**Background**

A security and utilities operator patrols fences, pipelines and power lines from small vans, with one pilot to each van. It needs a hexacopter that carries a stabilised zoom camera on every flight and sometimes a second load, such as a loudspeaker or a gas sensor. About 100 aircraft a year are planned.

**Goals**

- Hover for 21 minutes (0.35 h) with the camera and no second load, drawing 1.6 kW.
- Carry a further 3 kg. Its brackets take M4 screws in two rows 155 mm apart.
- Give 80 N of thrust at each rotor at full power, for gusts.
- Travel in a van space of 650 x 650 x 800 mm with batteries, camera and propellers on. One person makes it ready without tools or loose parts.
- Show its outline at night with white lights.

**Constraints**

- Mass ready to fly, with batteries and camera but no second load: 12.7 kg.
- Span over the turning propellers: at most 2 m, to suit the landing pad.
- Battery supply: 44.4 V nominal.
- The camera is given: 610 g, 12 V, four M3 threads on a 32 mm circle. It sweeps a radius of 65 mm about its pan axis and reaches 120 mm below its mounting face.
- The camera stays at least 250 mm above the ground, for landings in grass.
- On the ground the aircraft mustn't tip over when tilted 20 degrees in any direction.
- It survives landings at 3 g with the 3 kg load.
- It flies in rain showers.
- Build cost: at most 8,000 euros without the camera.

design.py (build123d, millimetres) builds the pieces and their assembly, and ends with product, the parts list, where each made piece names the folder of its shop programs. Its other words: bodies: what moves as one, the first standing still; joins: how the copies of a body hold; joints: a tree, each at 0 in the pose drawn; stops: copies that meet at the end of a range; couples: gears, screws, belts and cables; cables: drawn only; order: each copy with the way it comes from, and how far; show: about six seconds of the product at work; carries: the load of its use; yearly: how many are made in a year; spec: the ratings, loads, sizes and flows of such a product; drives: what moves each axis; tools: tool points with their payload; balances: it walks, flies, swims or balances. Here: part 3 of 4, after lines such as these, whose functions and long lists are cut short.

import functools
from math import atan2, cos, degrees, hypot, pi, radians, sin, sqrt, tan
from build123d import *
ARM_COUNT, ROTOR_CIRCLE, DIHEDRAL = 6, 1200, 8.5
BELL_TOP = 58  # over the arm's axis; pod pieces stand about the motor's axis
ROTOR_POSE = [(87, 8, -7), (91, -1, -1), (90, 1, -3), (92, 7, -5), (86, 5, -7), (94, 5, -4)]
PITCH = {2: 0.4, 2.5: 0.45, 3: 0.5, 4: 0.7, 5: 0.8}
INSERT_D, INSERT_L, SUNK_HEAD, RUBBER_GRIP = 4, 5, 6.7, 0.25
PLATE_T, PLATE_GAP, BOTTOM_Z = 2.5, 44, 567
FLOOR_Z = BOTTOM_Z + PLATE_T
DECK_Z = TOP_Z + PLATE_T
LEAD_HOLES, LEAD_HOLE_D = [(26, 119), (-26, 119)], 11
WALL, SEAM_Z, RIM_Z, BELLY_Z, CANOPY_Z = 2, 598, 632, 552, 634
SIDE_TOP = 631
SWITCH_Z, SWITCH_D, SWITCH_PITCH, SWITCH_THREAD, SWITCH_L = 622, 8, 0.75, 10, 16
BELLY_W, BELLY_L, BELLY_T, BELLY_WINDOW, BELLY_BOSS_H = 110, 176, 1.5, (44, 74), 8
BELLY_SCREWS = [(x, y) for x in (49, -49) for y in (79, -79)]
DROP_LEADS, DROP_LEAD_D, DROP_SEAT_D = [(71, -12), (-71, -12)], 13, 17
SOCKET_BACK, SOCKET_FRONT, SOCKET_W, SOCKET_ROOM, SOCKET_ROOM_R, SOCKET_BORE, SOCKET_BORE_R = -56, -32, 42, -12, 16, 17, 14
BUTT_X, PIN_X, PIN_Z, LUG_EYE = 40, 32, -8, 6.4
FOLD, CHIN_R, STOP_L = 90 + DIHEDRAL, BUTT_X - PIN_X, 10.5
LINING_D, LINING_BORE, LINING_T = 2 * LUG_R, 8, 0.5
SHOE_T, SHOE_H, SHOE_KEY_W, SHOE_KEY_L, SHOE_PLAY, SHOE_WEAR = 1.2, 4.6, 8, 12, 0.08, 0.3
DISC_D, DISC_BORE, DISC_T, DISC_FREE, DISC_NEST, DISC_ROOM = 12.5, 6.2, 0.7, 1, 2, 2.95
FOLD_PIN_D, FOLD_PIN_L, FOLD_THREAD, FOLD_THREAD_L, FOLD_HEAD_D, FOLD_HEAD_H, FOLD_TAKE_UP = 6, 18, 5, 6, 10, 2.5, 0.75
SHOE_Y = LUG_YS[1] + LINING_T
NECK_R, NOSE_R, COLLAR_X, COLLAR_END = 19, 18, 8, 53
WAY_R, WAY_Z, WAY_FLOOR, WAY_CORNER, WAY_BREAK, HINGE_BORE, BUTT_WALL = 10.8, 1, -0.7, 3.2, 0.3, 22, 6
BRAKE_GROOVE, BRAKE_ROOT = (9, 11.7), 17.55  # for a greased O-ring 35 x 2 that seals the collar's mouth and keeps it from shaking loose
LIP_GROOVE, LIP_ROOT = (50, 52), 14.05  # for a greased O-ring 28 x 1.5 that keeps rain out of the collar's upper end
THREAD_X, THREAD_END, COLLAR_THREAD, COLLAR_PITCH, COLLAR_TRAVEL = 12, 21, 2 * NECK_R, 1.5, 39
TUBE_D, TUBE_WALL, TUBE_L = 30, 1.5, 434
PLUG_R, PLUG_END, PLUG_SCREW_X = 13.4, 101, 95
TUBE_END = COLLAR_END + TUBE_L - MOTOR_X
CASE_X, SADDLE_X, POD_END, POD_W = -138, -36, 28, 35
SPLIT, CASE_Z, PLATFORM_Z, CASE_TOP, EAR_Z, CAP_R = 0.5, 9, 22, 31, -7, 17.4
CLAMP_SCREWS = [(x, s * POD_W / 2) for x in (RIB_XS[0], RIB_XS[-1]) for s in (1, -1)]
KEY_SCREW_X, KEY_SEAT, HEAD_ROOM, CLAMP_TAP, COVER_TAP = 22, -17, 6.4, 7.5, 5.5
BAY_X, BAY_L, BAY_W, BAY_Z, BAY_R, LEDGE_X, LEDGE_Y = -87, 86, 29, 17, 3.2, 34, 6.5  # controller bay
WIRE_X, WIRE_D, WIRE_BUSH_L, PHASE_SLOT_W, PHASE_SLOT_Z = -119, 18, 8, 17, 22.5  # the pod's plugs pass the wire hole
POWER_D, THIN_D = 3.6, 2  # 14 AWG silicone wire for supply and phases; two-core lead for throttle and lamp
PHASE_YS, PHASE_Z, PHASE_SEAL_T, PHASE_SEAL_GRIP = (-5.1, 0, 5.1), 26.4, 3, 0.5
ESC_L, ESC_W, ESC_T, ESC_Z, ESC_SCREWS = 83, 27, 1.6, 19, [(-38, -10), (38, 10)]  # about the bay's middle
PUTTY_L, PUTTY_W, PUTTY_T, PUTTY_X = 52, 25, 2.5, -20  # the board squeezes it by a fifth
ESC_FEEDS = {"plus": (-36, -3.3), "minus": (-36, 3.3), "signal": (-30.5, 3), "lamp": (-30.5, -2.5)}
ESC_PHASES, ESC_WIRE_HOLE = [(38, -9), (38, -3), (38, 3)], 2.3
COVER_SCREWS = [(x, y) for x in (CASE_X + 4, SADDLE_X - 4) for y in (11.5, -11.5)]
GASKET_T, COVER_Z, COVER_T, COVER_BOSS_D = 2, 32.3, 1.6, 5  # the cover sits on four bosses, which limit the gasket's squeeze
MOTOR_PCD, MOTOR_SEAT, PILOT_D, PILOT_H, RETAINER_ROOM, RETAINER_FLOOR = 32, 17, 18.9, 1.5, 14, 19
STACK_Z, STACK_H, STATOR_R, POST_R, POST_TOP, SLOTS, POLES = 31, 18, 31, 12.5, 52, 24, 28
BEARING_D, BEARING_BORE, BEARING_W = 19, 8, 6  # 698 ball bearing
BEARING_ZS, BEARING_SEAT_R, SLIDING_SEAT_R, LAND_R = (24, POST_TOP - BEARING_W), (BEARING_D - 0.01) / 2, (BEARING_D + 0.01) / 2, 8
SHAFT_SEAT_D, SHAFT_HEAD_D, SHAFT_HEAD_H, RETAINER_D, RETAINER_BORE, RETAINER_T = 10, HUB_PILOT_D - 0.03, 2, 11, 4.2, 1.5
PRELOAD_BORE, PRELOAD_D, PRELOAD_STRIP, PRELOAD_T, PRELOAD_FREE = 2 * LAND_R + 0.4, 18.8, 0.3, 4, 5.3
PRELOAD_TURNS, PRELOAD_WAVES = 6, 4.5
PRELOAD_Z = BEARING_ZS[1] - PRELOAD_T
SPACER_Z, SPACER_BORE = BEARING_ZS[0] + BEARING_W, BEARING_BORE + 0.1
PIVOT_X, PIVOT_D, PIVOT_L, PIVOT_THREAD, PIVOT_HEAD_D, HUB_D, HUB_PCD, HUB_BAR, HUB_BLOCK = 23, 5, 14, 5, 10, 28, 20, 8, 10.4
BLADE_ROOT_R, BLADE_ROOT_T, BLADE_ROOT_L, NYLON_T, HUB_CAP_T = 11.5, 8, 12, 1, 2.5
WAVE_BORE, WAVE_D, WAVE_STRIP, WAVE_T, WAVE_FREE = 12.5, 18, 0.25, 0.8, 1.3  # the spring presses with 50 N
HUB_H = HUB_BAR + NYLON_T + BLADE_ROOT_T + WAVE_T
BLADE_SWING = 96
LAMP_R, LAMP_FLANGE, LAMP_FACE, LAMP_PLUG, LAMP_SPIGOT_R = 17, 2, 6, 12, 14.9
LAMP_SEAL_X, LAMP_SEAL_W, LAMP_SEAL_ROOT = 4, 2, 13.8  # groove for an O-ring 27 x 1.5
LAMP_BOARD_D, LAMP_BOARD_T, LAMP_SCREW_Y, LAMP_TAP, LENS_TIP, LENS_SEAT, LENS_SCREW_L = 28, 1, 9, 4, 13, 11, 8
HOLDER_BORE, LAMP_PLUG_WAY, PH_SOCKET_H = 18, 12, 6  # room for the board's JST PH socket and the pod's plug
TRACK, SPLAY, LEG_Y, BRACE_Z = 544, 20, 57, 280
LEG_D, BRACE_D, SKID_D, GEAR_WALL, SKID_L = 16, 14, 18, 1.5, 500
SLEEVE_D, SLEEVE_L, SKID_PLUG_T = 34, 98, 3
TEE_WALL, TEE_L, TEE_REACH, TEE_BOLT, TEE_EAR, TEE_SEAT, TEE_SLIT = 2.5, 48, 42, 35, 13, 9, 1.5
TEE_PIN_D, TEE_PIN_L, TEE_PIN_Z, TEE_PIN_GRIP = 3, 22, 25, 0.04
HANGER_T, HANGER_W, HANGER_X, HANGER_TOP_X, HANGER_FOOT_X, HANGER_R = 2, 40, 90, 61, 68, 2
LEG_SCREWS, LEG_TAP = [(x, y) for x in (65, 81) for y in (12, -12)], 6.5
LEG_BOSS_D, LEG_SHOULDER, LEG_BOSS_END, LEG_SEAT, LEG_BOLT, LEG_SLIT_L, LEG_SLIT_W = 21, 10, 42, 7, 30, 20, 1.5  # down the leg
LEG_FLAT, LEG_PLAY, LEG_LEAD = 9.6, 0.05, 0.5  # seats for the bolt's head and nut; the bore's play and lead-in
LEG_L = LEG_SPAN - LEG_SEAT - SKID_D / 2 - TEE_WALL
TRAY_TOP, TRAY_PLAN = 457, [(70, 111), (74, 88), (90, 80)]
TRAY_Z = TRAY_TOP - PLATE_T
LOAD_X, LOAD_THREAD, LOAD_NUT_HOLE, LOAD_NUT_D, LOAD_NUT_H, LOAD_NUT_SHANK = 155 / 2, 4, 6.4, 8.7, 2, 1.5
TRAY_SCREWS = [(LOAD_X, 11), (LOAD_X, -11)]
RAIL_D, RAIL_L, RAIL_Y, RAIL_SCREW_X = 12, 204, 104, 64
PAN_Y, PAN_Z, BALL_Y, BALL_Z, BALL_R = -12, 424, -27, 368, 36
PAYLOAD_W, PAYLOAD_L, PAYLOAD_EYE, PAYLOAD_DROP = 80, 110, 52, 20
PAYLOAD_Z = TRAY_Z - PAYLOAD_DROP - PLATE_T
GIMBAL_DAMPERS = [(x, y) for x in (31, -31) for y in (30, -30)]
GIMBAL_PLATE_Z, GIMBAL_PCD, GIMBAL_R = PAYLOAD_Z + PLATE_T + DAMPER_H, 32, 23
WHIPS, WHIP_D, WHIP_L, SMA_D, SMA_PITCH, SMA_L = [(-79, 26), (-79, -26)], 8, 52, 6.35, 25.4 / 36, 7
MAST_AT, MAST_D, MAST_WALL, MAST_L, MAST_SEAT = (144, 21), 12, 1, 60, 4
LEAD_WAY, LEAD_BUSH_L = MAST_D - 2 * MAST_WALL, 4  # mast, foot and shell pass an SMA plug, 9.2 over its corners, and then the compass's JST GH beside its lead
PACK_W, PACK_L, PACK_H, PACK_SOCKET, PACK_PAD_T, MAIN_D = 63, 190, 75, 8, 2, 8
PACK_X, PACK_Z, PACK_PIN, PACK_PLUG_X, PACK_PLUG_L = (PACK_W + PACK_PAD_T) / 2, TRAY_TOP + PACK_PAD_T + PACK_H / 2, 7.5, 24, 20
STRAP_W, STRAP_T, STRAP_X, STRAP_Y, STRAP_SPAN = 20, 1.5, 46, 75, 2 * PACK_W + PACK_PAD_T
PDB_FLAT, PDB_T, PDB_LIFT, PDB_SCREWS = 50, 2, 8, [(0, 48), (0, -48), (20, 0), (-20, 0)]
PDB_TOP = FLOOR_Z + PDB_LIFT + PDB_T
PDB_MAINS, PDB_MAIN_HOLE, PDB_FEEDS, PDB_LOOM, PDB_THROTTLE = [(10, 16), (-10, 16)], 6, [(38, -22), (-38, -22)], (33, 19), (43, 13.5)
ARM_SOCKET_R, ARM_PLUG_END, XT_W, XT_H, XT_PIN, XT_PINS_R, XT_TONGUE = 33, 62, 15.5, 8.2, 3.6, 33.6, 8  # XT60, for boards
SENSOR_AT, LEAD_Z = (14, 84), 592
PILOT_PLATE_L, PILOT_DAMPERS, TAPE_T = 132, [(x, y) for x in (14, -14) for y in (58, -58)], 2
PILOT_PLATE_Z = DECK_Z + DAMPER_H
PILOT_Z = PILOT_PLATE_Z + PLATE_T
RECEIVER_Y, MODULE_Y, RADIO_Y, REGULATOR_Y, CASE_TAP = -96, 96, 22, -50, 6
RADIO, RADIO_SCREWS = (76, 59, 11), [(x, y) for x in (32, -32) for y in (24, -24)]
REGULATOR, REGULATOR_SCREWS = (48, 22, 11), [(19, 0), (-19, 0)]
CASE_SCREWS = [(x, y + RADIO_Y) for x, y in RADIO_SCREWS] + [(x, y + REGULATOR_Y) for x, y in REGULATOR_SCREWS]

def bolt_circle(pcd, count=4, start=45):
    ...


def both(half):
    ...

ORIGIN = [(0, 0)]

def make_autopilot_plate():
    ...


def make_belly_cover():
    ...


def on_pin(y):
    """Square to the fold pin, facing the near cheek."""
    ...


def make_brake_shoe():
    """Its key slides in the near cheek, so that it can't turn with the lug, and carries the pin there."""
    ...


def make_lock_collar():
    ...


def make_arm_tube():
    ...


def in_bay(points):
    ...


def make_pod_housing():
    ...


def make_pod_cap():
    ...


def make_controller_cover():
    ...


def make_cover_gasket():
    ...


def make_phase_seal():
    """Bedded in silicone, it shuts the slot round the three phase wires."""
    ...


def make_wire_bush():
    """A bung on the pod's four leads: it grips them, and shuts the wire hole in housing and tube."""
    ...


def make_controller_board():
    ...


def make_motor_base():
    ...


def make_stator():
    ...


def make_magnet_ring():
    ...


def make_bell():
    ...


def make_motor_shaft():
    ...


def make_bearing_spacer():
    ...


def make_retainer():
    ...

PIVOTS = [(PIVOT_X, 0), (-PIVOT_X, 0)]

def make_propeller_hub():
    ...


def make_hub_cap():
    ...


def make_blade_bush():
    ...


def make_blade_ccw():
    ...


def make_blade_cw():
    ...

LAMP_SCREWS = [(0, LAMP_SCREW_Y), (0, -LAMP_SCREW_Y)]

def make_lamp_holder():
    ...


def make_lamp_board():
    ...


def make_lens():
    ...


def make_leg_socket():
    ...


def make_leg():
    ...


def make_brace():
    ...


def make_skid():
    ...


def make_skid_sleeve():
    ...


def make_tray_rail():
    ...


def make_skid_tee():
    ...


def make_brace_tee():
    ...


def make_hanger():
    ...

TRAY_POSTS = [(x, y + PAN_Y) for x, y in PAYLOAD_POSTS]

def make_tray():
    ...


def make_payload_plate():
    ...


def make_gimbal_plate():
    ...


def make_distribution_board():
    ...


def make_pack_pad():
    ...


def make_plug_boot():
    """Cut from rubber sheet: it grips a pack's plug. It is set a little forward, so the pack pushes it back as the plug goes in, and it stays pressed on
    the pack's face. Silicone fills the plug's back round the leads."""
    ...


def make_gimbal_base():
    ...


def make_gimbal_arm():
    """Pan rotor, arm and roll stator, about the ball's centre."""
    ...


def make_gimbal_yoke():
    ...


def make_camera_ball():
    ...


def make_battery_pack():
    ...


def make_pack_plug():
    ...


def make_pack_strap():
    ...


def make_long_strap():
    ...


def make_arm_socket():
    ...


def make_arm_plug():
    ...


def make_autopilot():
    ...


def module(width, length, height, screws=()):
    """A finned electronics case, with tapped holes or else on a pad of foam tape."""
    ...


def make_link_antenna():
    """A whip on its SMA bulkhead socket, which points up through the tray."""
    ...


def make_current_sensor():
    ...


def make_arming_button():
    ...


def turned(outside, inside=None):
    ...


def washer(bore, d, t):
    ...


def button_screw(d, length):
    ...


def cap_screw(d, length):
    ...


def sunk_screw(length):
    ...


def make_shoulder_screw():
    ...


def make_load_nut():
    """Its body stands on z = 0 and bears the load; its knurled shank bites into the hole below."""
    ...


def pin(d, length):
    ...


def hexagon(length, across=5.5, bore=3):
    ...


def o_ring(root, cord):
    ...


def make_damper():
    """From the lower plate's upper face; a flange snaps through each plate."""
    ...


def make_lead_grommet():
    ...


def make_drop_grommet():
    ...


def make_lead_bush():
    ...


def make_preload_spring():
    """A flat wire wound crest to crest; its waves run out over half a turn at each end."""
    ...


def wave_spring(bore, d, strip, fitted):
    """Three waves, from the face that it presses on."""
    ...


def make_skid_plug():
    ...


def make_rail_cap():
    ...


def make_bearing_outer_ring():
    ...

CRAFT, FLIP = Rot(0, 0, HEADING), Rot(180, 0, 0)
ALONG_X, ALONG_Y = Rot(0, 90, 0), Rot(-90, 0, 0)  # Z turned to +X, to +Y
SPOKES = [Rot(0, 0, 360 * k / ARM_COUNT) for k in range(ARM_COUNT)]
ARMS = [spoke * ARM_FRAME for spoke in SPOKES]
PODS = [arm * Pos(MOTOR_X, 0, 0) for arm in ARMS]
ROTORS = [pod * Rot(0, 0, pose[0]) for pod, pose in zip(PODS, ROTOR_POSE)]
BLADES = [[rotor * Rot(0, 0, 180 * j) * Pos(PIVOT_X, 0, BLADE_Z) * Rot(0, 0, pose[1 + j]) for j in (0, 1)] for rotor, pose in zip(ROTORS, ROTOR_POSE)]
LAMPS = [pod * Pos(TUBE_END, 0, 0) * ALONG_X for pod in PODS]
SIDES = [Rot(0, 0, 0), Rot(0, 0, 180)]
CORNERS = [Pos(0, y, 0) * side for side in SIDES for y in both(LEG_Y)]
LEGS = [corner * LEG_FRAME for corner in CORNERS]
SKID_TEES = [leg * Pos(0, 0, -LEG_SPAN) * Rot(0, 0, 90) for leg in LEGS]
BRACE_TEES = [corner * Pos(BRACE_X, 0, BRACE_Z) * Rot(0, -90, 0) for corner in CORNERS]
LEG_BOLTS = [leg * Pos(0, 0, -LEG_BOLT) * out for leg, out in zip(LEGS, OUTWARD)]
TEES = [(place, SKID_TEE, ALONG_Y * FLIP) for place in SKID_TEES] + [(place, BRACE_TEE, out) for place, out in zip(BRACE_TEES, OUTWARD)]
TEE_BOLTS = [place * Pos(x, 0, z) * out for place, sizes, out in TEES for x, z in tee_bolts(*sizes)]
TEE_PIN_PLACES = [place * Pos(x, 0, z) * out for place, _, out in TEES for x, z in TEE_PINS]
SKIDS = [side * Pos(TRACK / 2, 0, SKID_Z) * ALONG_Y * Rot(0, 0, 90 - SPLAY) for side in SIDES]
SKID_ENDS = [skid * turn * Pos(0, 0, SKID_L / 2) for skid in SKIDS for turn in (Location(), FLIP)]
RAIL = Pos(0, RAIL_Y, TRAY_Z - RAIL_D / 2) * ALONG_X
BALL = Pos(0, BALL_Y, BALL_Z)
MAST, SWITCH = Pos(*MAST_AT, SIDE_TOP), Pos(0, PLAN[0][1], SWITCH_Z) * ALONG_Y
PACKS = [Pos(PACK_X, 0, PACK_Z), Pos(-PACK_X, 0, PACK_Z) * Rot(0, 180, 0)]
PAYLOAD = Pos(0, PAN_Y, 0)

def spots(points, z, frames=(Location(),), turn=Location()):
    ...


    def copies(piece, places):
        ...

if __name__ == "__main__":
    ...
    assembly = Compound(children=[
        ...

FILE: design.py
        *copies(make_brake_shoe(), [arm * on_pin(SHOE_Y).location for arm in ARMS]),  # Brake shoe
        *copies(o_ring(LIP_ROOT, 1.5), [arm * Pos(sum(LIP_GROOVE) / 2, 0, 0) * ALONG_X for arm in ARMS]),  # Lip seal
        *copies(make_lock_collar(), ARMS),  # Lock collar
        *copies(make_arm_tube(), ARMS),  # Arm tube
        *copies(button_screw(3, 5), spots([(PLUG_SCREW_X, 0)], -TUBE_D / 2, ARMS, FLIP)),  # Tube screw

        *copies(make_pod_housing(), PODS),  # Pod housing
        *copies(make_pod_cap(), PODS),  # Pod cap
        *copies(cap_screw(3, 14), spots(CLAMP_SCREWS, EAR_Z, PODS, FLIP)),  # Clamp screw
        *copies(button_screw(3, 8), spots([(KEY_SCREW_X, 0)], KEY_SEAT, PODS, FLIP)),  # Key screw
        *copies(make_wire_bush(), spots([(WIRE_X, 0)], BAY_Z - WIRE_BUSH_L, PODS)),  # Wire bush
        *copies(Solid.make_box(PUTTY_L, PUTTY_W, PUTTY_T), spots([(BAY_X + PUTTY_X, -PUTTY_W / 2)], BAY_Z, PODS)),  # Thermal pad
        *copies(make_controller_board(), spots([(BAY_X, 0)], ESC_Z, PODS)),  # Controller board
        *copies(button_screw(2.5, 6), spots(in_bay(ESC_SCREWS), ESC_Z + ESC_T, PODS)),  # Controller screw
        *copies(make_phase_seal(), spots([(SADDLE_X - PHASE_SEAL_T, 0)], PHASE_Z, PODS, ALONG_X)),  # Phase seal
        *copies(make_cover_gasket(), spots(ORIGIN, CASE_TOP, PODS)),  # Cover gasket
        *copies(make_controller_cover(), spots(ORIGIN, COVER_Z, PODS)),  # Controller cover
        *copies(button_screw(2.5, 6), spots(COVER_SCREWS, COVER_Z + COVER_T, PODS)),  # Cover screw

        *copies(make_motor_base(), PODS),  # Motor base
        *copies(cap_screw(3, 12), spots(bolt_circle(MOTOR_PCD), MOTOR_SEAT, PODS, FLIP)),  # Motor screw
        *copies(make_stator(), PODS),  # Stator
        *copies(make_bearing_outer_ring(), [pod * Pos(0, 0, z) for pod in PODS for z in BEARING_ZS]),  # Bearing outer ring
        *copies(washer(BEARING_BORE, 11.5, BEARING_W), [pod * Pos(0, 0, z) for pod in PODS for z in BEARING_ZS]),  # Bearing inner ring
        *copies(make_magnet_ring(), ROTORS),  # Magnet ring
        *copies(make_bell(), ROTORS),  # Bell
        *copies(make_motor_shaft(), ROTORS),  # Motor shaft
        *copies(make_bearing_spacer(), spots(ORIGIN, SPACER_Z, ROTORS)),  # Bearing spacer
        *copies(make_preload_spring(), spots(ORIGIN, PRELOAD_Z, PODS)),  # Preload spring
        *copies(make_retainer(), spots(ORIGIN, BEARING_ZS[0] - RETAINER_T, ROTORS)),  # Retainer
        *copies(button_screw(4, 8), spots(ORIGIN, BEARING_ZS[0] - RETAINER_T, ROTORS, FLIP)),  # Retainer screw

        *copies(make_propeller_hub(), spots(ORIGIN, BELL_TOP, ROTORS)),  # Propeller hub
        *copies(make_hub_cap(), spots(ORIGIN, BELL_TOP + HUB_H, ROTORS)),  # Hub cap
        *copies(button_screw(3, 25), spots(bolt_circle(HUB_PCD), BELL_TOP + HUB_H + HUB_CAP_T, ROTORS)),  # Hub screw
        *copies(make_shoulder_screw(), spots(PIVOTS, BELL_TOP + HUB_H + HUB_CAP_T, ROTORS)),  # Pivot screw
        *copies(washer(5.3, 10, NYLON_T), spots(PIVOTS, BELL_TOP + HUB_BAR, ROTORS)),  # Blade washer
        *copies(wave_spring(WAVE_BORE, WAVE_D, WAVE_STRIP, WAVE_T), spots(PIVOTS, BELL_TOP + HUB_H - WAVE_T, ROTORS)),  # Wave washer

        *copies(make_blade_bush(), [place for pair in BLADES for place in pair]),  # Blade bush
        *copies(make_blade_ccw(), [place for pair in BLADES[0::2] for place in pair]),  # Blade CCW
        *copies(make_blade_cw(), [place for pair in BLADES[1::2] for place in pair]),  # Blade CW

        *copies(make_lamp_holder(), LAMPS),  # Lamp holder
        CRAFT * MAST * Pos(0, 0, -WALL) * make_lead_bush(),  # Lead bush-1
        *copies(o_ring(LAMP_SEAL_ROOT, 1.5), spots(ORIGIN, LAMP_SEAL_X, LAMPS)),  # Lens seal
        *copies(make_lamp_board(), spots(ORIGIN, LAMP_FACE, LAMPS)),  # Lamp board
        *copies(make_lens(), LAMPS),  # Lens
        *copies(cap_screw(2, LENS_SCREW_L), spots(LAMP_SCREWS, LENS_SEAT, LAMPS)),  # Lens screw

        *copies(make_hanger(), CORNERS),  # Hanger
        *copies(make_leg_socket(), LEGS),  # Leg socket
        *copies(button_screw(3, 10), spots(LEG_SCREWS, FLOOR_Z, CORNERS)),  # Leg screw
        *copies(make_leg(), spots(ORIGIN, -LEG_SEAT - LEG_L / 2, LEGS)),  # Leg
        *copies(button_screw(3, 25), spots(ORIGIN, LEG_FLAT, LEG_BOLTS)),  # Leg bolt
        *copies(hexagon(4), spots(ORIGIN, -LEG_FLAT, LEG_BOLTS, FLIP)),  # Leg nut
        *copies(make_brace_tee(), BRACE_TEES),  # Brace tee
        *copies(make_brace(), [Pos(0, y, BRACE_Z) * ALONG_X for y in both(LEG_Y)]),  # Brace
        *copies(make_skid_tee(), SKID_TEES),  # Skid tee
        *copies(cap_screw(3, 16), spots(ORIGIN, TEE_SEAT / 2, TEE_BOLTS)),  # Tee bolt
        *copies(hexagon(4), spots(ORIGIN, -TEE_SEAT / 2, TEE_BOLTS, FLIP)),  # Tee nut
        *copies(pin(TEE_PIN_D + TEE_PIN_GRIP, TEE_PIN_L), TEE_PIN_PLACES),  # Tee pin
        *copies(make_skid(), SKIDS),  # Skid
        *copies(make_skid_plug(), SKID_ENDS),  # Skid plug
        *copies(make_skid_sleeve(), spots(ORIGIN, SKID_PLUG_T - SLEEVE_L / 2, SKID_ENDS)),  # Skid sleeve

        CRAFT * Pos(0, 0, TRAY_Z) * make_tray(),  # Tray-1
        *copies(turned([(-0.9, 2.1), (0, 2.1), (0, 3.15), (1.5, 3.15)], [(-0.9, 1.5), (1.5, 1.5)]), spots(TRAY_SCREWS, TRAY_TOP + HANGER_T, CORNERS)),  # Clinch nut
        *copies(button_screw(3, 8), spots(TRAY_SCREWS, TRAY_Z, CORNERS, FLIP)),  # Tray screw
        *copies(make_load_nut(), spots([(LOAD_X, 0)], TRAY_TOP, CORNERS)),  # Load nut
        *copies(make_drop_grommet(), spots(DROP_LEADS, BELLY_Z) + spots(DROP_LEADS[:1], TRAY_Z)),  # Drop grommet
        CRAFT * RAIL * make_tray_rail(),  # Tray rail-1
        *copies(make_rail_cap(), [RAIL * turn * Pos(0, 0, RAIL_L / 2) for turn in (Location(), FLIP)]),  # Rail cap
        *copies(button_screw(3, 20), spots([(x, RAIL_Y) for x in both(RAIL_SCREW_X)], TRAY_TOP)),  # Rail bolt
        *copies(hexagon(4), spots([(x, RAIL_Y) for x in both(RAIL_SCREW_X)], TRAY_Z - RAIL_D, turn=FLIP)),  # Rail nut
        *copies(make_link_antenna(), spots(WHIPS, TRAY_Z)),  # Link antenna
        *copies(hexagon(2, 8, SMA_D), spots(WHIPS, TRAY_TOP)),  # Antenna nut
        *copies(hexagon(PAYLOAD_DROP), spots(TRAY_POSTS, TRAY_Z - PAYLOAD_DROP)),  # Payload post
        *copies(sunk_screw(8), spots(TRAY_POSTS, TRAY_TOP)),  # Sunk screw
        CRAFT * PAYLOAD * Pos(0, 0, PAYLOAD_Z) * make_payload_plate(),  # Payload plate-1
        *copies(button_screw(3, 8), spots(TRAY_POSTS, PAYLOAD_Z, turn=FLIP)),  # Payload screw
        *copies(make_damper(), spots(GIMBAL_DAMPERS, PAYLOAD_Z + PLATE_T, [PAYLOAD]) + spots(PILOT_DAMPERS, DECK_Z)),  # Damper
        CRAFT * PAYLOAD * Pos(0, 0, GIMBAL_PLATE_Z) * make_gimbal_plate(),  # Gimbal plate-1
        *copies(button_screw(3, 8), spots(bolt_circle(GIMBAL_PCD), GIMBAL_PLATE_Z + PLATE_T, [PAYLOAD])),  # Gimbal screw
        CRAFT * Pos(0, PAN_Y, PAN_Z) * make_gimbal_base(),  # Gimbal base-1
        CRAFT * BALL * make_gimbal_arm(),  # Gimbal arm-1
        CRAFT * BALL * make_gimbal_yoke(),  # Gimbal yoke-1
        CRAFT * BALL * make_camera_ball(),  # Camera ball-1

        *copies(hexagon(PDB_LIFT), spots(PDB_SCREWS, FLOOR_Z)),  # Board post
        CRAFT * Pos(0, 0, PDB_TOP - PDB_T) * make_distribution_board(),  # Distribution board-1
        *copies(button_screw(3, 6), spots(PDB_SCREWS, BOTTOM_Z, turn=FLIP)),  # Post screw
        *copies(button_screw(3, 6), spots(PDB_SCREWS, PDB_TOP)),  # Board screw
        *copies(make_arm_socket(), spots(ORIGIN, PDB_TOP, SPOKES)),  # Arm socket
        *copies(make_arm_plug(), spots(ORIGIN, PDB_TOP, SPOKES)),  # Arm plug
        CRAFT * Pos(*SENSOR_AT, FLOOR_Z) * make_current_sensor(),  # Current sensor-1
        *copies(make_lead_grommet(), spots(LEAD_HOLES, BOTTOM_Z)),  # Lead grommet
        *copies(make_pack_pad(), spots([(x, 0) for x in both(PACK_X)[::-1]], TRAY_TOP) + [Pos(-PACK_PAD_T / 2, 0, PACK_Z) * ALONG_X]),  # Pack pad
        *copies(make_battery_pack(), PACKS),  # Battery pack
        *copies(make_pack_plug(), [pack * Pos(PACK_PLUG_X - PACK_X, PACK_L / 2, 0) for pack in PACKS]),  # Pack plug
        *copies(make_plug_boot(), [pack * Pos(PACK_PLUG_X - PACK_X, PACK_L / 2, 0) for pack in PACKS]),  # Plug boot
        *copies(make_long_strap(), [side * Pos(STRAP_X, 0, 0) * Rot(0, 0, 90) for side in SIDES]),  # Long strap
        *copies(make_pack_strap(), [Pos(0, y, 0) for y in both(STRAP_Y)]),  # Pack strap
        CRAFT * Pos(0, 0, PILOT_PLATE_Z) * make_autopilot_plate(),  # Autopilot plate-1
        CRAFT * Pos(0, 0, PILOT_Z) * make_autopilot(),  # Autopilot-1
        CRAFT * Pos(0, RECEIVER_Y, DECK_Z) * module(50, 32, 12),  # RTK receiver-1
        CRAFT * Pos(0, MODULE_Y, DECK_Z) * module(48, 22, 11),  # Power module-1
        CRAFT * Pos(0, 0, BELLY_Z - BELLY_T) * make_belly_cover(),  # Belly cover-1
        CRAFT * Pos(0, RADIO_Y, BELLY_Z) * module(*RADIO, RADIO_SCREWS),  # Radio-1
        CRAFT * Pos(0, REGULATOR_Y, BELLY_Z) * module(*REGULATOR, REGULATOR_SCREWS),  # Regulator-1
        *copies(button_screw(3, 6), spots(CASE_SCREWS + BELLY_SCREWS, BELLY_Z - BELLY_T, turn=FLIP)),  # Belly screw
        CRAFT * SWITCH * make_arming_button(),  # Arming button-1
        CRAFT * SWITCH * Pos(0, 0, -WALL - 2) * hexagon(2, 10, SWITCH_D),  # Button nut-1
    ])


# ================================================================ the product
def of(name, k, each=1):
    """The copies of a piece that belong to the k-th arm, leg or side."""
    return [f"{name}-{k * each + j + 1}" for j in range(each)]


def one(name, k=0):
    return f"{name}-{k + 1}"


def point(place, *p):
    return [round(v, 3) for v in (CRAFT * place * Pos(*p)).position]


def way(place, *v):
    return [round(c, 6) for c in (CRAFT * place * Pos(*v)).position - (CRAFT * place).position]


def made(material, finish, folder=None, **more):
    return {"material": material, "finish": finish, **({"folder": folder} if folder else {}), **more}


def bought(name, finish=None, material=None, grams=None, **more):
    return {key: value for key, value in dict(bought=name, finish=finish, material=material, grams=grams, **more).items() if value}


def thread(male, d, start, end, pitch=None):
    return {"male": male, "d": d, "pitch": pitch or PITCH[d], "from": list(start), "to": list(end)}


def put(names, place=Location(), v=(0, 0, 1), travel=40, **more):
    return {"put": [names] if isinstance(names, str) else names, "from": way(place, *v), "travel": travel, **more}


def steer(names, place, *moves):
    return {"put": [names], "path": [way(place, *move) for move in moves]}


def group(name, first, *steps):
    return {"group": name, "steps": [{"put": [first]}, *steps]}


UP, DOWN, OUT, IN, LEFT, RIGHT = (0, 0, 1), (0, 0, -1), (1, 0, 0), (-1, 0, 0), (0, 1, 0), (0, -1, 0)
CENTRE, SIX = Location(), range(ARM_COUNT)
LAMINATE = "phenolic laminate"
FILLED_NYLON = "PA6-GF30"
ALLOY, HARD_ALLOY, STAINLESS, BRASS = "aluminium 6061-T6", "aluminium 7075-T6", "stainless steel 303", "brass C360"
CARBON, ANODISED, GLOSS, BLACK, STEEL = "#26262a plastic", "#1d1e21 anodised", "#141518 paint", "#1b1b1d plastic", "blackened steel"
MOTOR_KIT = "frameless outrunner motor kit 6218, 24 slots, 28 poles, 170 rpm/V, 50 V, 1400 W"
GIMBAL = "three-axis gimbal camera, 30x zoom, direct-drive motors with magnetic encoders, 12 V 12 W"
XT60 = "XT60 keyed connector pair, 30 A, 60 A peak"
SHOULDER_SCREW = f"low-head shoulder screw {PIVOT_D} x {PIVOT_L}, M4, with locking patch"

PIECES = {
    "Bottom plate": made(LAMINATE, CARBON), "Top plate": made(LAMINATE, CARBON), "Autopilot plate": made(LAMINATE, CARBON),
    "Tray": made(LAMINATE, CARBON), "Gimbal plate": made(LAMINATE, CARBON), "Payload plate": made(LAMINATE, CARBON), "Belly cover": made("aluminium 5052-H32", ANODISED),
    "Lower shell": made("PA12", GLOSS), "Upper shell": made("PA12", GLOSS), "Canopy": made("PA12", GLOSS),
    "Canopy gasket": made("foam", "black foam"), "Pack pad": made("foam", "black foam"), "Skid sleeve": made("foam", "black foam"),
    "Root socket": made(HARD_ALLOY, ANODISED, threads=[thread(True, COLLAR_THREAD, (BRAKE_GROOVE[1], 0, 0), (THREAD_END, 0, 0), COLLAR_PITCH)]),
    "Hinge piece": made(HARD_ALLOY, ANODISED), "Brake shoe": made(STAINLESS, "stainless steel"),
    "Lock collar": made(ALLOY, ANODISED, threads=[thread(False, COLLAR_THREAD, (THREAD_X, 0, 0), (THREAD_END, 0, 0), COLLAR_PITCH)]),
    "Arm tube": made(LAMINATE, CARBON), "Leg": made(LAMINATE, CARBON), "Brace": made(LAMINATE, CARBON), "Skid": made(LAMINATE, CARBON),
    "Mast": made(LAMINATE, CARBON), "Tray rail": made(LAMINATE, CARBON),
    "Pod housing": made(ALLOY, ANODISED), "Pod cap": made(ALLOY, ANODISED),
    "Controller cover": made(FILLED_NYLON, BLACK), "Cover gasket": made("foam", "black foam"), "Phase seal": made("rubber EPDM", "black rubber"),
    "Wire bush": made("rubber EPDM", "black rubber"), "Plug boot": made("rubber EPDM", "black rubber"),
    "Motor base": made(ALLOY, ANODISED), "Bell": made(ALLOY, ANODISED),
    "Motor shaft": made(STAINLESS, "stainless steel"), "Retainer": made(STAINLESS, "stainless steel"), "Bearing spacer": made(STAINLESS, "stainless steel"),
    "Propeller hub": made(HARD_ALLOY, ANODISED), "Hub cap": made(HARD_ALLOY, ANODISED),
    "Blade CCW": made(FILLED_NYLON, "#323034 plastic"), "Blade CW": made(FILLED_NYLON, "#323034 plastic"), "Blade bush": made(BRASS, "brass"),
    "Lamp holder": made(ALLOY, "aluminium"), "Lens": made("PC", "clear"),
    "Leg socket": made(ALLOY, ANODISED), "Hanger": made("aluminium 5052-H32", ANODISED), "Mast foot": made(ALLOY, ANODISED),
    "Skid tee": made("PA12", BLACK), "Brace tee": made("PA12", BLACK),
    "Controller board": made("FR4", "green"), "Lamp board": made("FR4", "white"), "Distribution board": made("FR4", "green"),

    "Stator": bought(MOTOR_KIT, "copper", "electrical steel M270-35A", 235),
    "Magnet ring": bought(MOTOR_KIT, ANODISED, "mild steel S235", 112, inside="nickel"),
    "Bearing outer ring": bought("BEARING 698"), "Bearing inner ring": bought("BEARING 698"),
    "Gimbal base": bought(GIMBAL, ANODISED, ALLOY, 90, threads=[thread(False, 3, (x, y, GIMBAL_PLATE_Z - PAN_Z), (x, y, GIMBAL_PLATE_Z - PAN_Z - 7)) for x, y in bolt_circle(GIMBAL_PCD)]),
    "Gimbal arm": bought(GIMBAL, ANODISED, ALLOY, 130), "Gimbal yoke": bought(GIMBAL, ANODISED, ALLOY, 130), "Camera ball": bought(GIMBAL, GLOSS, ALLOY, 260),
    "Antenna": bought("GNSS RTK antenna with compass, 5 V, leads with SMA and JST GH plugs", "#efece2 plastic", "ASA", 45),
    "Autopilot": bought("flight controller module with three inertial sensors, barometer and 14 outputs, 5.2 V 3 W", "#e07a1f paint", "ABS", 75),
    "Radio": bought("2.4 GHz control and video radio with two antenna sockets, 12 V 8 W", "dark grey paint", ALLOY, 90, threads=[thread(False, 3, (*p, 0), (*p, CASE_TAP)) for p in RADIO_SCREWS]),
    "Link antenna": bought("2.4 GHz whip antenna on an SMA bulkhead socket with coaxial lead", "black plastic", "ABS", 9, threads=[thread(True, SMA_D, (0, 0, 0), (0, 0, SMA_L), SMA_PITCH)]),
    "Antenna nut": bought("SMA panel nut 1/4-36", "nickel", BRASS, 0.4, threads=[thread(False, SMA_D, (0, 0, 0), (0, 0, 2), SMA_PITCH)]),
    "RTK receiver": bought("RTK receiver, 5 V 1 W", "dark grey paint", ALLOY, 35),
    "Power module": bought("power module, 60 V in, 5.2 V 5 A out, with voltage and current report", BLACK, ALLOY, 25),
    "Regulator": bought("step-down regulator, 60 V in, 12 V 5 A out", "aluminium", ALLOY, 35, threads=[thread(False, 3, (*p, 0), (*p, CASE_TAP)) for p in REGULATOR_SCREWS]),
    "Current sensor": bought("Hall current sensor 300 A", "blue plastic", "PBT-GF30", 18),
    "Arming button": bought("sealed push button M8, 30 V 1 A", "black plastic", "PA6", 4, threads=[thread(True, SWITCH_D, (0, 0, 0), (0, 0, -SWITCH_THREAD), SWITCH_PITCH)]),
    "Button nut": bought("panel nut M8 x 0.75", "nickel", BRASS, 0.6, threads=[thread(False, SWITCH_D, (0, 0, 0), (0, 0, 2), SWITCH_PITCH)]),
    "Battery pack": bought("lithium polymer battery 6S 22.2 V 16 Ah, 15C, 30C peak, with protection board, thermistor and QS8 socket", BLACK, "PVC", 1830),
    "Pack plug": bought("QS8-S anti-spark plug, 110 A, 300 A peak", BLACK, "PA6", 25),
    "Pack strap": bought(f"hook-and-loop buckle strap {STRAP_W} x 550", "black fabric", "fabric", 12), "Long strap": bought(f"hook-and-loop buckle strap {STRAP_W} x 700", "black fabric", "fabric", 15),
    "Arm socket": bought(XT60, "yellow plastic", "PA6", 4), "Arm plug": bought(XT60, "yellow plastic", "PA6", 4),
    "Damper": bought("silicone damping ball 13 x 10", "black rubber", "silicone", 1.2),
    "Lead grommet": bought("rubber grommet for an 11 mm hole", "black rubber", "rubber EPDM", 0.5),
    "Lead bush": bought(f"split rubber cable bush {LEAD_WAY} x 4 x {LEAD_BUSH_L}", "black rubber", "rubber EPDM", 0.3),
    "Drop grommet": bought(f"split rubber grommet for a {DROP_LEAD_D} mm hole and a 4 mm lead", "black rubber", "rubber EPDM", 1),
    "Load nut": bought(f"broaching nut M{LOAD_THREAD} for a {LOAD_NUT_HOLE} mm hole in laminate", "stainless steel", STAINLESS, 1, threads=[thread(False, LOAD_THREAD, (0, 0, -LOAD_NUT_SHANK), (0, 0, LOAD_NUT_H))]),
    "Thermal pad": bought(f"self-adhesive thermal putty pad {PUTTY_L} x {PUTTY_W} x {PUTTY_T}, 3 W/mK", "grey rubber", "silicone", 8),
    "Skid plug": bought("rubber end plug for 18 mm tube", "black rubber", "rubber EPDM", 3), "Rail cap": bought("rubber end cap for 12 mm tube", "black rubber", "rubber EPDM", 2),
    "Root seal": bought("ORING 33x3"), "Collar ring": bought("ORING 35x2"), "Lip seal": bought("ORING 28x1.5"), "Lens seal": bought("ORING 27x1.5"),
    "Pivot screw": bought(SHOULDER_SCREW, STEEL, "alloy steel 42CrMo4", 4.1, threads=[thread(True, 4, (0, 0, -PIVOT_L), (0, 0, -PIVOT_L - PIVOT_THREAD))]),
    "Fold pin": bought(f"low-head shoulder screw {FOLD_PIN_D} x {FOLD_PIN_L}, M{FOLD_THREAD}, class 12.9, with locking patch", STEEL, "alloy steel 42CrMo4", 6.2,
                       threads=[thread(True, FOLD_THREAD, (0, 0, -FOLD_PIN_L), (0, 0, -FOLD_PIN_L - FOLD_THREAD_L))]),
    "Fold washer": bought(f"friction washer {LINING_BORE} x {LINING_D} x {LINING_T}, friction 0.35 or more", "brown plastic", "phenolic laminate", 0.08),
    "Fold spring": bought(f"disc spring {DISC_D} x {DISC_BORE} x {DISC_T} to DIN 2093 A, {DISC_FREE} free", "stainless steel", "stainless spring steel 301", 0.5, flexible=True),
    "Preload spring": bought(f"crest-to-crest wave spring {PRELOAD_BORE:g} x {PRELOAD_D}, strip {PRELOAD_STRIP}, {PRELOAD_TURNS} turns of {PRELOAD_WAVES} waves, {PRELOAD_FREE} free, 31 N/mm",
                             "stainless steel", "stainless spring steel 301", 1.1, flexible=True),
    "Tee pin": bought(f"spring pin {TEE_PIN_D} x {TEE_PIN_L} to ISO 8752", STEEL, "spring steel", 0.75),
    "Blade washer": bought("NYLON M5"),
    "Wave washer": bought(f"wave spring {WAVE_BORE} x {WAVE_D}, strip {WAVE_STRIP}, {WAVE_FREE} free, 100 N/mm", "stainless steel", "stainless spring steel 301", 0.2, flexible=True),
    "Frame post": bought(f"hexagon standoff M3 x {PLATE_GAP}", "aluminium", ALLOY, 2.4, threads=[thread(False, 3, (0, 0, 0), (0, 0, PLATE_GAP))]),
    "Board post": bought(f"hexagon standoff M3 x {PDB_LIFT}", "aluminium", ALLOY, 0.4, threads=[thread(False, 3, (0, 0, 0), (0, 0, PDB_LIFT))]),
    "Payload post": bought(f"hexagon standoff M3 x {PAYLOAD_DROP}", ANODISED, ALLOY, 1.1, threads=[thread(False, 3, (0, 0, 0), (0, 0, PAYLOAD_DROP))]),
    "Insert": bought(f"INSERT M3x{INSERT_L}"), "Clinch nut": bought("CLINCH M3"),
    "Lens screw": bought(f"sealing socket screw M2 x {LENS_SCREW_L}", "stainless steel", "stainless steel 304", 0.3, threads=[thread(True, 2, (0, 0, 0), (0, 0, -LENS_SCREW_L))]),  # the O-ring under its head is not drawn
    **{f"{name} nut": bought("ISO10511 M3", STEEL) for name in ("Leg", "Tee", "Rail")},
    "Leg bolt": bought("ISO7380 M3x25", STEEL), "Tee bolt": bought("ISO4762 M3x16", STEEL), "Rail bolt": bought("ISO7380 M3x20", STEEL),
    **{name: bought(f"{size} with locking patch", STEEL) for name, size in {
        "Root screw": "ISO7380 M3x8", "Shell screw": "ISO7380 M3x12", "Canopy screw": "ISO7380 M3x8", "Foot screw": "ISO7380 M3x8",
        "Tube screw": "ISO7380 M3x5", "Clamp screw": "ISO4762 M3x14", "Key screw": "ISO7380 M3x8", "Controller screw": "ISO7380 M2.5x6",
        "Cover screw": "ISO7380 M2.5x6", "Motor screw": "ISO4762 M3x12", "Retainer screw": "ISO7380 M4x8", "Hub screw": "ISO7380 M3x25",
        "Leg screw": "ISO7380 M3x10", "Tray screw": "ISO7380 M3x8", "Gimbal screw": "ISO7380 M3x8", "Board screw": "ISO7380 M3x6", "Post screw": "ISO7380 M3x6",
        "Sunk screw": "ISO10642 M3x8", "Payload screw": "ISO7380 M3x8", "Belly screw": "ISO7380 M3x6"}.items()},
}
for name, piece in PIECES.items():
    if "bought" not in piece:
        piece["folder"] = name.lower().replace(" ", "_")

ARM_SET = {"Hinge piece": 1, "Fold washer": 2, "Lip seal": 1, "Arm tube": 1, "Tube screw": 1, "Pod housing": 1, "Pod cap": 1, "Clamp screw": 4, "Key screw": 1, "Wire bush": 1,
           "Thermal pad": 1, "Controller board": 1, "Controller screw": 2, "Phase seal": 1, "Cover gasket": 1, "Controller cover": 1, "Cover screw": 4, "Motor base": 1, "Motor screw": 4,
           "Stator": 1, "Bearing outer ring": 2, "Preload spring": 1, "Lamp holder": 1, "Lens seal": 1, "Lamp board": 1, "Lens": 1, "Lens screw": 2}
ROTOR_SET = {"Bell": 1, "Magnet ring": 1, "Motor shaft": 1, "Bearing inner ring": 2, "Bearing spacer": 1, "Retainer": 1, "Retainer screw": 1,
             "Propeller hub": 1, "Hub cap": 1, "Hub screw": 4, "Pivot screw": 2, "Blade washer": 2, "Wave washer": 2}
UNLOCK = 360 * COLLAR_TRAVEL / COLLAR_PITCH


def blades_of(k):
    return of("Blade CW" if k % 2 else "Blade CCW", k // 2, 2)


def arm_bodies(k):
    return {f"arm {k + 1}": [c for name, each in ARM_SET.items() for c in of(name, k, each)],
            f"collar {k + 1}": of("Lock collar", k),
            f"rotor {k + 1}": [c for name, each in ROTOR_SET.items() for c in of(name, k, each)],
            **{f"blade {k + 1}{letter}": [c, bush] for letter, c, bush in zip("ab", blades_of(k), of("Blade bush", k, 2))}}


def arm_joints(k):
    n, arm = k + 1, ARMS[k]
    return [{"name": f"fold {n}", "type": "hinge", "on": "frame", "moves": f"arm {n}", "at": point(arm, PIN_X, 0, PIN_Z), "axis": way(arm, *LEFT), "range": [0, FOLD],
             "after": {f"lock {n}.turn": UNLOCK}, "holds_by": [one("Lock collar", k), one("Root socket", k)]},
            {"name": f"lock {n}", "type": "turn-slide", "on": f"arm {n}", "moves": f"collar {n}", "at": point(arm, COLLAR_END, 0, 0), "axis": way(arm, *OUT),
             "range": {"slide": [0, COLLAR_TRAVEL], "turn": [0, UNLOCK]}},
            {"name": f"rotor {n}", "type": "hinge", "on": f"arm {n}", "moves": f"rotor {n}", "at": point(PODS[k], 0, 0, STACK_Z), "axis": way(arm, *UP)},
            *({"name": f"blade {n}{letter}", "type": "hinge", "on": f"rotor {n}", "moves": f"blade {n}{letter}", "at": point(BLADES[k][j], 0, 0, 0), "axis": way(arm, *UP),
               "range": [-BLADE_SWING - ROTOR_POSE[k][1 + j], BLADE_SWING - ROTOR_POSE[k][1 + j]], "holds_by": [of("Wave washer", k, 2)[j], blades_of(k)[j]]} for j, letter in enumerate("ab"))]


def arm_joins(k):
    pairs = [("Arm tube", "Hinge piece", "glue"), ("Lamp holder", "Arm tube", "glue"), ("Pod housing", "Arm tube", "clamp"),
             ("Pod cap", "Arm tube", "clamp"), ("Wire bush", "Arm tube", "press"), ("Wire bush", "Pod housing", "press"),
             ("Thermal pad", "Pod housing", "glue"),  # it sticks by its own tack
             ("Phase seal", "Pod housing", "glue"), ("Stator", "Motor base", "glue"),
             ("Magnet ring", "Bell", "glue"), ("Motor shaft", "Bell", "press"), ("Arm socket", None, "solder")]
    return ([[one(a, k), one(b, k) if b else "Distribution board-1", how] for a, b, how in pairs]
            + [[c, one("Hinge piece", k), "glue"] for c in of("Fold washer", k, 2)]
            + [[c, bush, "overmould"] for c, bush in zip(blades_of(k), of("Blade bush", k, 2))]
            + [[one("Bearing outer ring", 2 * k), one("Motor base", k), "press"]])  # pressed in with retaining compound


def leg_joins(k):
    pinned = (one("Skid", k // 2), one("Leg", k), one("Leg", k), one("Brace", k % 2))
    return [[one("Leg socket", k), one("Leg", k), "clamp"], [one("Brace tee", k), one("Leg", k), "clamp"], [one("Brace tee", k), one("Brace", k % 2), "clamp"],
            [one("Skid tee", k), one("Leg", k), "clamp"], [one("Skid tee", k), one("Skid", k // 2), "clamp"], [one("Skid plug", k), one("Skid", k // 2), "press"],
            [one("Skid sleeve", k), one("Skid", k // 2), "press"], *([c, held, "press"] for c, held in zip(of("Tee pin", k, 2) + of("Tee pin", k + 4, 2), pinned)),
            *([c, one("Hanger", k), "press"] for c in of("Clinch nut", k, 2))]  # clinched: the sheet flows into the nut's undercut


UPPER_INSERTS, LOWER_INSERTS = of("Insert", 0, 10)[:6], of("Insert", 0, 10)[6:]
JOINS = [*(j for k in SIX for j in arm_joins(k)), *(j for k in range(4) for j in leg_joins(k)),
         *([c, shell, "press"] for shell, inserts in (("Upper shell-1", UPPER_INSERTS), ("Lower shell-1", LOWER_INSERTS)) for c in inserts),  # melted in with a hot tip
         ["Lead bush-1", "Upper shell-1", "press"], ["Lead bush-1", "Mast foot-1", "press"], ["Mast-1", "Mast foot-1", "glue"], ["Antenna-1", "Mast-1", "glue"],
         *([c, "Tray rail-1", "press"] for c in of("Rail cap", 0, 2)),
         *([c, plate, "snap"] for k, plates in enumerate((("Payload plate-1", "Gimbal plate-1"), ("Top plate-1", "Autopilot plate-1"))) for plate in plates for c in of("Damper", k, 4)),
         *([c, "Bottom plate-1", "snap"] for c in of("Lead grommet", 0, 2)),
         *([c, wall, "snap"] for c, wall in zip(of("Drop grommet", 0, 3), ("Lower shell-1", "Lower shell-1", "Tray-1"))), *([c, "Tray-1", "press"] for c in of("Load nut", 0, 4)),
         # The foam pieces are self-adhesive, and the deck's avionics sit on double-sided foam tape
         ["Canopy gasket-1", "Upper shell-1", "glue"], *([c, "Tray-1", "glue"] for c in of("Pack pad", 0, 2)), ["Pack pad-3", "Battery pack-1", "glue"], ["Current sensor-1", "Bottom plate-1", "glue"],
         *([one(name), "Top plate-1", "glue"] for name in ("RTK receiver", "Power module")), ["Autopilot-1", "Autopilot plate-1", "glue"],
         *([one("Pack plug", k), one("Battery pack", k), "press"] for k in (0, 1)),  # plugged in by hand, and held by its sprung contacts
         *([one("Plug boot", k), one("Pack plug", k), "press"] for k in (0, 1)),
         # The straps are closed by buckle and hook-and-loop lap
         *([one("Long strap", k), c, "tie"] for k in (0, 1) for c in (one("Battery pack", k), "Tray-1")),
         *([belt, c, "tie"] for belt in of("Pack strap", 0, 2) for c in of("Battery pack", 0, 2) + ["Tray-1"])]


# ---------------------------------------------------------------- order of assembly
def arm_steps(k):
    """The pod is closed on the bench with its three pigtails. As it goes on, the lamp's is led out through the holder and plugged on the lamp board;
    supply and throttle are led down the tube and drawn through the straight fold joint on a pull wire, one plug after the other, and plugged on the distribution board."""
    arm = ARMS[k]

    def fit(name, v, travel=30, each=1):
        return put(of(name, k, each), arm, v, travel)

    bearings = list(zip(of("Bearing outer ring", k, 2), of("Bearing inner ring", k, 2)))
    # Bell, shaft and magnet ring are spun together and balanced to ISO 21940 G6.3 (1.6 g mm), with putty in the bell's pockets.
    return [group(f"rotor {k + 1}", one("Bell", k), fit("Motor shaft", UP, 45), fit("Magnet ring", DOWN, 45)),
            group(f"motor {k + 1}", one("Motor base", k), put(list(bearings[0]), arm, DOWN, 15), fit("Bearing spacer", UP), fit("Preload spring", UP, 15), put(list(bearings[1]), arm, UP, 15),
                  fit("Stator", UP), put(f"@rotor {k + 1}", arm, UP), fit("Retainer", DOWN, 10), fit("Retainer screw", DOWN, 15)),
            group(f"pod {k + 1}", one("Pod housing", k), put(f"@motor {k + 1}", arm, UP, 20), fit("Motor screw", DOWN, 35, 4), fit("Thermal pad", UP), fit("Controller board", UP), fit("Wire bush", DOWN, 20),
                  fit("Controller screw", UP, 25, 2), fit("Phase seal", UP, 15), fit("Cover gasket", UP), fit("Controller cover", UP), fit("Cover screw", UP, 20, 4)),
            group(f"lug {k + 1}", one("Hinge piece", k), *(put(c, arm, v, 20) for c, v in zip(of("Fold washer", k, 2), (RIGHT, LEFT))), fit("Lip seal", OUT, 55)),
            group(f"pin {k + 1}", one("Fold pin", k), *(put(c, arm, RIGHT, 25) for c in of("Fold spring", k, 2 * DISC_NEST))),
            steer(one("Brake shoe", k), arm, (0, -SHOE_H, 0), (30, 0, 0)), put(f"@lug {k + 1}", arm, OUT, 30), put(f"@pin {k + 1}", arm, LEFT, 35), fit("Lock collar", OUT, 95),
            group(f"arm {k + 1}", one("Arm tube", k), fit("Lamp holder", OUT), fit("Lens seal", OUT, 10), put(f"@pod {k + 1}", arm, UP), fit("Pod cap", DOWN), fit("Clamp screw", DOWN, 30, 4), fit("Key screw", DOWN, 10),
                  fit("Lamp board", OUT, 15), fit("Lens", OUT, 15), fit("Lens screw", OUT, 15, 2)),
            put(f"@arm {k + 1}", arm, OUT, 50), fit("Tube screw", DOWN, 10), steer(one("Arm plug", k), SPOKES[k], (XT_TONGUE + 2, 0, 0), (0, 0, 60))]


def propeller_steps(k):
    """Blades are weighed and paired by their moment; the folded-out propeller is then balanced on a mandrel, by sanding the heavier tip."""
    arm = ARMS[k]
    return [*(group(f"blade {k + 1}{letter}", bush, put(c, arm, UP, 15)) for letter, c, bush in zip("ab", blades_of(k), of("Blade bush", k, 2))),
            group(f"propeller {k + 1}", one("Propeller hub", k), put(of("Blade washer", k, 2), arm, UP, 15), *(put(f"@blade {k + 1}{letter}", arm, UP, 25) for letter in "ab"),
                  put(of("Wave washer", k, 2), arm, UP, 15), put(one("Hub cap", k), arm, UP, 15), put(of("Pivot screw", k, 2), arm, UP, 25)),
            put(f"@propeller {k + 1}", arm, UP, 20), put(of("Hub screw", k, 4), arm, UP, 30)]


def gear_steps():
    steps = []
    for k in (0, 1):
        steps += [put(one("Leg", k), LEGS[k], DOWN), put(one("Brace tee", k), LEGS[k], DOWN, 320), put(one("Brace", k), CENTRE, IN),
                  put(one("Brace tee", k + 2), CENTRE, IN), put(one("Leg", k + 2), LEGS[k + 2], DOWN, 340)]
    for k in range(4):
        steps += [put(one("Leg bolt", k), LEG_BOLTS[k], UP, 30), put(one("Leg nut", k), LEG_BOLTS[k], DOWN, 20),
                  put(one("Skid tee", k), LEGS[k], DOWN)]
    steps += [put(one("Skid", k), SKIDS[k], UP, SKID_L) for k in (0, 1)]
    steps += [put(of("Tee pin", k, 2), TEE_PIN_PLACES[2 * k], UP, 28) for k in range(len(TEES))]
    steps += [put(of(name, k, 4), TEE_BOLTS[4 * k], v, travel) for k in range(len(TEES)) for name, v, travel in (("Tee nut", DOWN, 10), ("Tee bolt", UP, 28))]
    return steps + [put(one(name, k), SKID_ENDS[k], UP, travel) for k in range(4) for name, travel in (("Skid plug", 20), ("Skid sleeve", SLEEVE_L + 5))]


ORDER = [
    {"put": ["Bottom plate-1"]},
    put(of("Lead grommet", 0, 2), travel=10), put("Current sensor-1"),
    put(of("Root socket", 0, 6)), put(of("Root screw", 0, 24), v=DOWN, travel=15),
    *(put(one(name, k), ARMS[k], OUT, 50) for k in SIX for name in ("Root seal", "Collar ring")),
    put(of("Board post", 0, 4)), put(of("Post screw", 0, 4), v=DOWN, travel=15), put(of("Frame post", 0, 6), travel=50),
    group("lower shell", "Lower shell-1", put(LOWER_INSERTS, v=DOWN, travel=10)), put("@lower shell", v=DOWN, travel=60), put(of("Shell screw", 0, 6), v=DOWN, travel=30),
    *(step for k in range(4) for step in (
        group(f"hanger {k + 1}", one("Hanger", k), put(of("Clinch nut", k, 2), travel=10), put(one("Leg socket", k), CORNERS[k], IN)), put(f"@hanger {k + 1}", v=DOWN))),
    put(of("Leg screw", 0, 16), travel=60),
    group("distribution", "Distribution board-1", put(of("Arm socket", 0, 6), travel=15)),
    put("@distribution", travel=50), put(of("Board screw", 0, 4), travel=15),
    group("belly", "Belly cover-1", put(["Radio-1", "Regulator-1"]), put(of("Belly screw", 0, 10)[:6], v=DOWN, travel=10)),  # both cases lie on thermal paste
    put("@belly", v=DOWN, travel=20), put(of("Belly screw", 0, 10)[6:], v=DOWN, travel=10),
    *gear_steps(),
    *(step for k in SIX for step in arm_steps(k)),
    group("deck", "Top plate-1", put(of("Damper", 1, 4), travel=20), put("Autopilot plate-1", travel=20), put("Autopilot-1")),
    put("@deck"), put(of("Root screw", 1, 24), travel=15), put(["RTK receiver-1", "Power module-1"]),
    group("upper shell", "Upper shell-1", put(UPPER_INSERTS, travel=10), put("Arming button-1", SWITCH, travel=20), steer("Button nut-1", CENTRE, (0, -15, 0), (0, 0, -40)),
          put("Canopy gasket-1", travel=10), put("Mast foot-1"), put(of("Foot screw", 0, 2), travel=12), put("Mast-1"), put("Antenna-1"), put("Lead bush-1", v=DOWN, travel=12)),
    put("@upper shell", travel=70), put(of("Shell screw", 1, 6), travel=30),
    put("Canopy-1", travel=15), put(of("Canopy screw", 0, 4), travel=25),
    group("gimbal", "Payload plate-1", put(of("Damper", 0, 4), travel=20), put("Gimbal plate-1", travel=20),
          put(["Gimbal base-1", "Gimbal arm-1", "Gimbal yoke-1", "Camera ball-1"], v=DOWN), put(of("Gimbal screw", 0, 4), travel=12)),
    group("tray", "Tray-1", put(of("Load nut", 0, 4), travel=10), put("Tray rail-1", v=DOWN), put(of("Rail bolt", 0, 2), travel=25), put(of("Rail nut", 0, 2), v=DOWN, travel=10),
          put("Rail cap-1", v=OUT, travel=20), put("Rail cap-2", v=IN, travel=20), put(of("Payload post", 0, 4), v=DOWN), put(of("Sunk screw", 0, 4), travel=12),
          put(of("Link antenna", 0, 2), v=DOWN, travel=12), put(of("Antenna nut", 0, 2), travel=10), put(of("Pack pad", 0, 2), travel=10)),
    put("@tray", v=DOWN, travel=20), put(of("Tray screw", 0, 8), v=DOWN, travel=12),
    group("padded pack", "Battery pack-1", put("Pack pad-3", v=IN, travel=10)),

    *(put(pack, v=RIGHT, travel=PACK_L + 40) for pack in ("@padded pack", "Battery pack-2")),
    {"put": of("Long strap", 0, 2), "in_place": "threaded"}, {"put": of("Pack strap", 0, 2), "in_place": "threaded"},
    put("@gimbal", v=DOWN, travel=25), put(of("Payload screw", 0, 4), v=DOWN, travel=12), put(of("Drop grommet", 0, 3), v=DOWN, travel=8),
    *(step for k in SIX for step in propeller_steps(k)),
    *(step for k in (0, 1) for step in (
        group(f"plug {k + 1}", one("Pack plug", k), put(one("Plug boot", k), v=RIGHT, travel=20)), put(f"@plug {k + 1}", v=LEFT, travel=9))),
]


# ---------------------------------------------------------------- cables
def cable(d, colour, *stations):
    """Each station: body, frame, point, direction."""
    return {"d": d, "finish": f"{colour} rubber", "through": [[body, point(place, *p), way(place, *Vector(v).normalized())] for body, place, p, v in stations]}


def frame_cable(d, colour, *stations):
    return cable(d, colour, *(("frame", CENTRE, p, v) for p, v in stations))


def arm_cables(k):
    body, arm, pod, plug_z = f"arm {k + 1}", ARMS[k], PODS[k], PDB_TOP + XT_H / 2
    feeds = {name: (BAY_X + x, y) for name, (x, y) in ESC_FEEDS.items()}
    throttle = [("frame", SPOKES[k], (*PDB_THROTTLE, PDB_TOP + PH_SOCKET_H), UP), ("frame", SPOKES[k], (ARM_PLUG_END + 4, 7, plug_z + 14), (1, -0.3, 0))]
    runs, lane_z = [], WAY_FLOOR + POWER_D + 1
    for name, d, colour, y, z in (("plus", POWER_D, "red", XT_PIN, 0), ("minus", POWER_D, "black", -XT_PIN, 0), ("signal", THIN_D, "white", 0, 3)):
        x_pad, y_pad = feeds[name]
        twist = [(y * cos(pi * t), z + y * sin(pi * t) / 2) for t in (0, 0, 0, 0.5, 1, 1)]  # the supply pair makes half a twist
        runs.append(cable(d, colour, *(throttle if name == "signal" else [("frame", SPOKES[k], (ARM_PLUG_END, y, plug_z), OUT)]),
                          ("frame", arm, (SOCKET_BACK + 8, 2 * y, z + 8), OUT), ("frame", arm, (SOCKET_ROOM - 2, y, z - 2), OUT),
                          ("frame", arm, (SOCKET_BORE - 2, 0.7 * y, z + lane_z), OUT), (body, arm, (BUTT_X + BUTT_WALL + 6, 0.7 * y, z + lane_z), OUT), (body, arm, (PLUG_END, y, z), OUT),
                          *((body, arm, (PLUG_END + 32 * n, side, 1.6 * rise + 7 * (-1) ** n), OUT) for n, (side, rise) in enumerate(twist, 1)),  # slack for the fold
                          (body, pod, (x_pad - 15, y_pad, z - 7), OUT), (body, pod, (x_pad, y_pad, 8), UP), (body, pod, (x_pad, y_pad, ESC_Z), UP)))
    for (x, y), lane in zip(ESC_PHASES, PHASE_YS):
        runs.append(cable(POWER_D, "black", (body, pod, (BAY_X + x, y, ESC_Z + ESC_T), (0.6, 0.13 * (lane - y), 1)), (body, pod, (SADDLE_X - PHASE_SEAL_T, lane, PHASE_Z), OUT),
                          (body, pod, (2 - STATOR_R, lane, PHASE_Z), OUT)))
    x_pad, y_pad = feeds["lamp"]
    runs.append(cable(THIN_D, "white", (body, pod, (x_pad, y_pad, ESC_Z), DOWN), (body, pod, (x_pad, y_pad, 8), DOWN), (body, pod, (x_pad + 10, y_pad, -2), OUT),
                      (body, pod, (-60, 6, 4), OUT), (body, pod, (-30, -6, -4), OUT), (body, pod, (0, 0, 0), OUT),  # slack to plug the lamp in outside the tube
                      (body, pod, (TUBE_END + LAMP_FACE - PH_SOCKET_H, 0, 0), OUT)))
    return runs


def mast_cable(lane, *end):
    """The antenna's coaxial lead and the compass lead, side by side down the mast and along the deck."""
    x, y = MAST_AT[0], MAST_AT[1] + lane
    return frame_cable(1.8, "black", ((x, y, SIDE_TOP + MAST_SEAT + MAST_L), DOWN), ((x, y, SIDE_TOP - 3), DOWN), ((x - 9, y - 2, DECK_Z + 3.5), (-1, -0.4, 0)), ((100, 8 + lane, DECK_Z + 5), (-1, -0.6, 0)),
                       ((86 - lane, -14, DECK_Z + 4), RIGHT), ((84 - lane, -50, DECK_Z + 4), (-0.2, -1, 0)), *end)


def whip_cable(whip, lane):
    x, y = DROP_LEADS[1][0], DROP_LEADS[1][1] + lane
    return frame_cable(1.8, "black", ((-RADIO[0] / 2, RADIO_Y - 12 + 8 * lane, BELLY_PORT_Z), IN), ((x + 8, y + 3 + lane, BELLY_PORT_Z + 3), (-1, -0.7, 0)), ((x, y, BELLY_Z + 1), DOWN), ((x, y, BELLY_Z - 12), DOWN),
                       ((*whip, TRAY_TOP + 25), DOWN), ((*whip, TRAY_Z + SMA_L), DOWN))


PLUG_YS, PORT_Z, CASE_PORT_Z, BELLY_PORT_Z = (PACK_L / 2 - PACK_SOCKET, PACK_L / 2 + PACK_PLUG_L), PILOT_Z + 8, DECK_Z + TAPE_T + 6, BELLY_Z + 6
PILOT_FRONT, PILOT_REAR, PILOT_SIDE = -47.25, 47.25, 22.15
# Rails. 44.4 V (50.4 full) from the two packs in series, 36 A in hover and 252 A at the peak, which the flight controller cuts back to 70 A after 5 s: QS8 plugs, 6 AWG, 300 A sensor, distribution board.
#   The packs give 240 A for good and 480 A at their peak; their protection boards open only above that. The pack plugs are the isolator.
# 44.4 V, 42 A peak to each arm: XT60 plug and two 14 AWG wires, through the fold joint and the tube to the controller board.
#   Its shunt lies between the bridge and the bulk capacitors, so it cuts every pulse at 43 A in the phases; a thermistor lowers that limit when the bridge is hot.
#   The throttle is a twisted pair from a JST PH plug on the distribution board to the controller's opto-coupler.
#   In the fold joint the three leads run in a braided sleeve, which is not drawn
#   Each controller drives its stator by three 14 AWG wires, makes its own 12 V and 3.3 V, and feeds its lamp with 12 V, 0.1 A through a JST PH plug.
# 5.2 V, 5 A from the power module (5 A fuse on the distribution board): autopilot, and through it RTK receiver, antenna and compass.
# 12 V, 5 A from the regulator (5 A fuse): radio with its two antennas, and through its loom the gimbal, whose three motors and encoders have their drivers inside it.
# Stop: the arming button and the radio's stop command make the autopilot drop all six throttle signals; without a signal a controller opens its bridge.
CABLES = [
    *(run for k in SIX for run in arm_cables(k)),
    *(frame_cable(MAIN_D, colour, *(((s * PACK_PLUG_X, y, PACK_Z + PACK_PIN), LEFT) for y in PLUG_YS), ((s * PACK_PLUG_X, PLUG_YS[1] + 3 * MAIN_D, PACK_Z + PACK_PIN + 3 * MAIN_D), UP), ((*hole, BOTTOM_Z - 3), (0, -0.1, 1)),
                  ((s * 22, 113, LEAD_Z - 8), (-0.3 * s, -0.7, 0.7)), ((s * (SENSOR_AT[0] + 2), 96, LEAD_Z - 1), (-0.25 * s, -1, 0.1)),
                  ((s * SENSOR_AT[0], SENSOR_AT[1], LEAD_Z), (-0.1 * s, -1, 0.1)), ((pad[0], pad[1] + 25, PDB_TOP + 25), RIGHT), ((*pad, PDB_TOP), DOWN))
      for s, colour, hole, pad in zip((1, -1), ("red", "black"), LEAD_HOLES, PDB_MAINS)),
    frame_cable(MAIN_D, "black", *(((PACK_PLUG_X, y, PACK_Z - PACK_PIN), LEFT) for y in PLUG_YS), ((0, PLUG_YS[1] + PACK_PLUG_X, PACK_Z - PACK_PIN), IN),
                *(((-PACK_PLUG_X, y, PACK_Z - PACK_PIN), RIGHT) for y in PLUG_YS[::-1])),
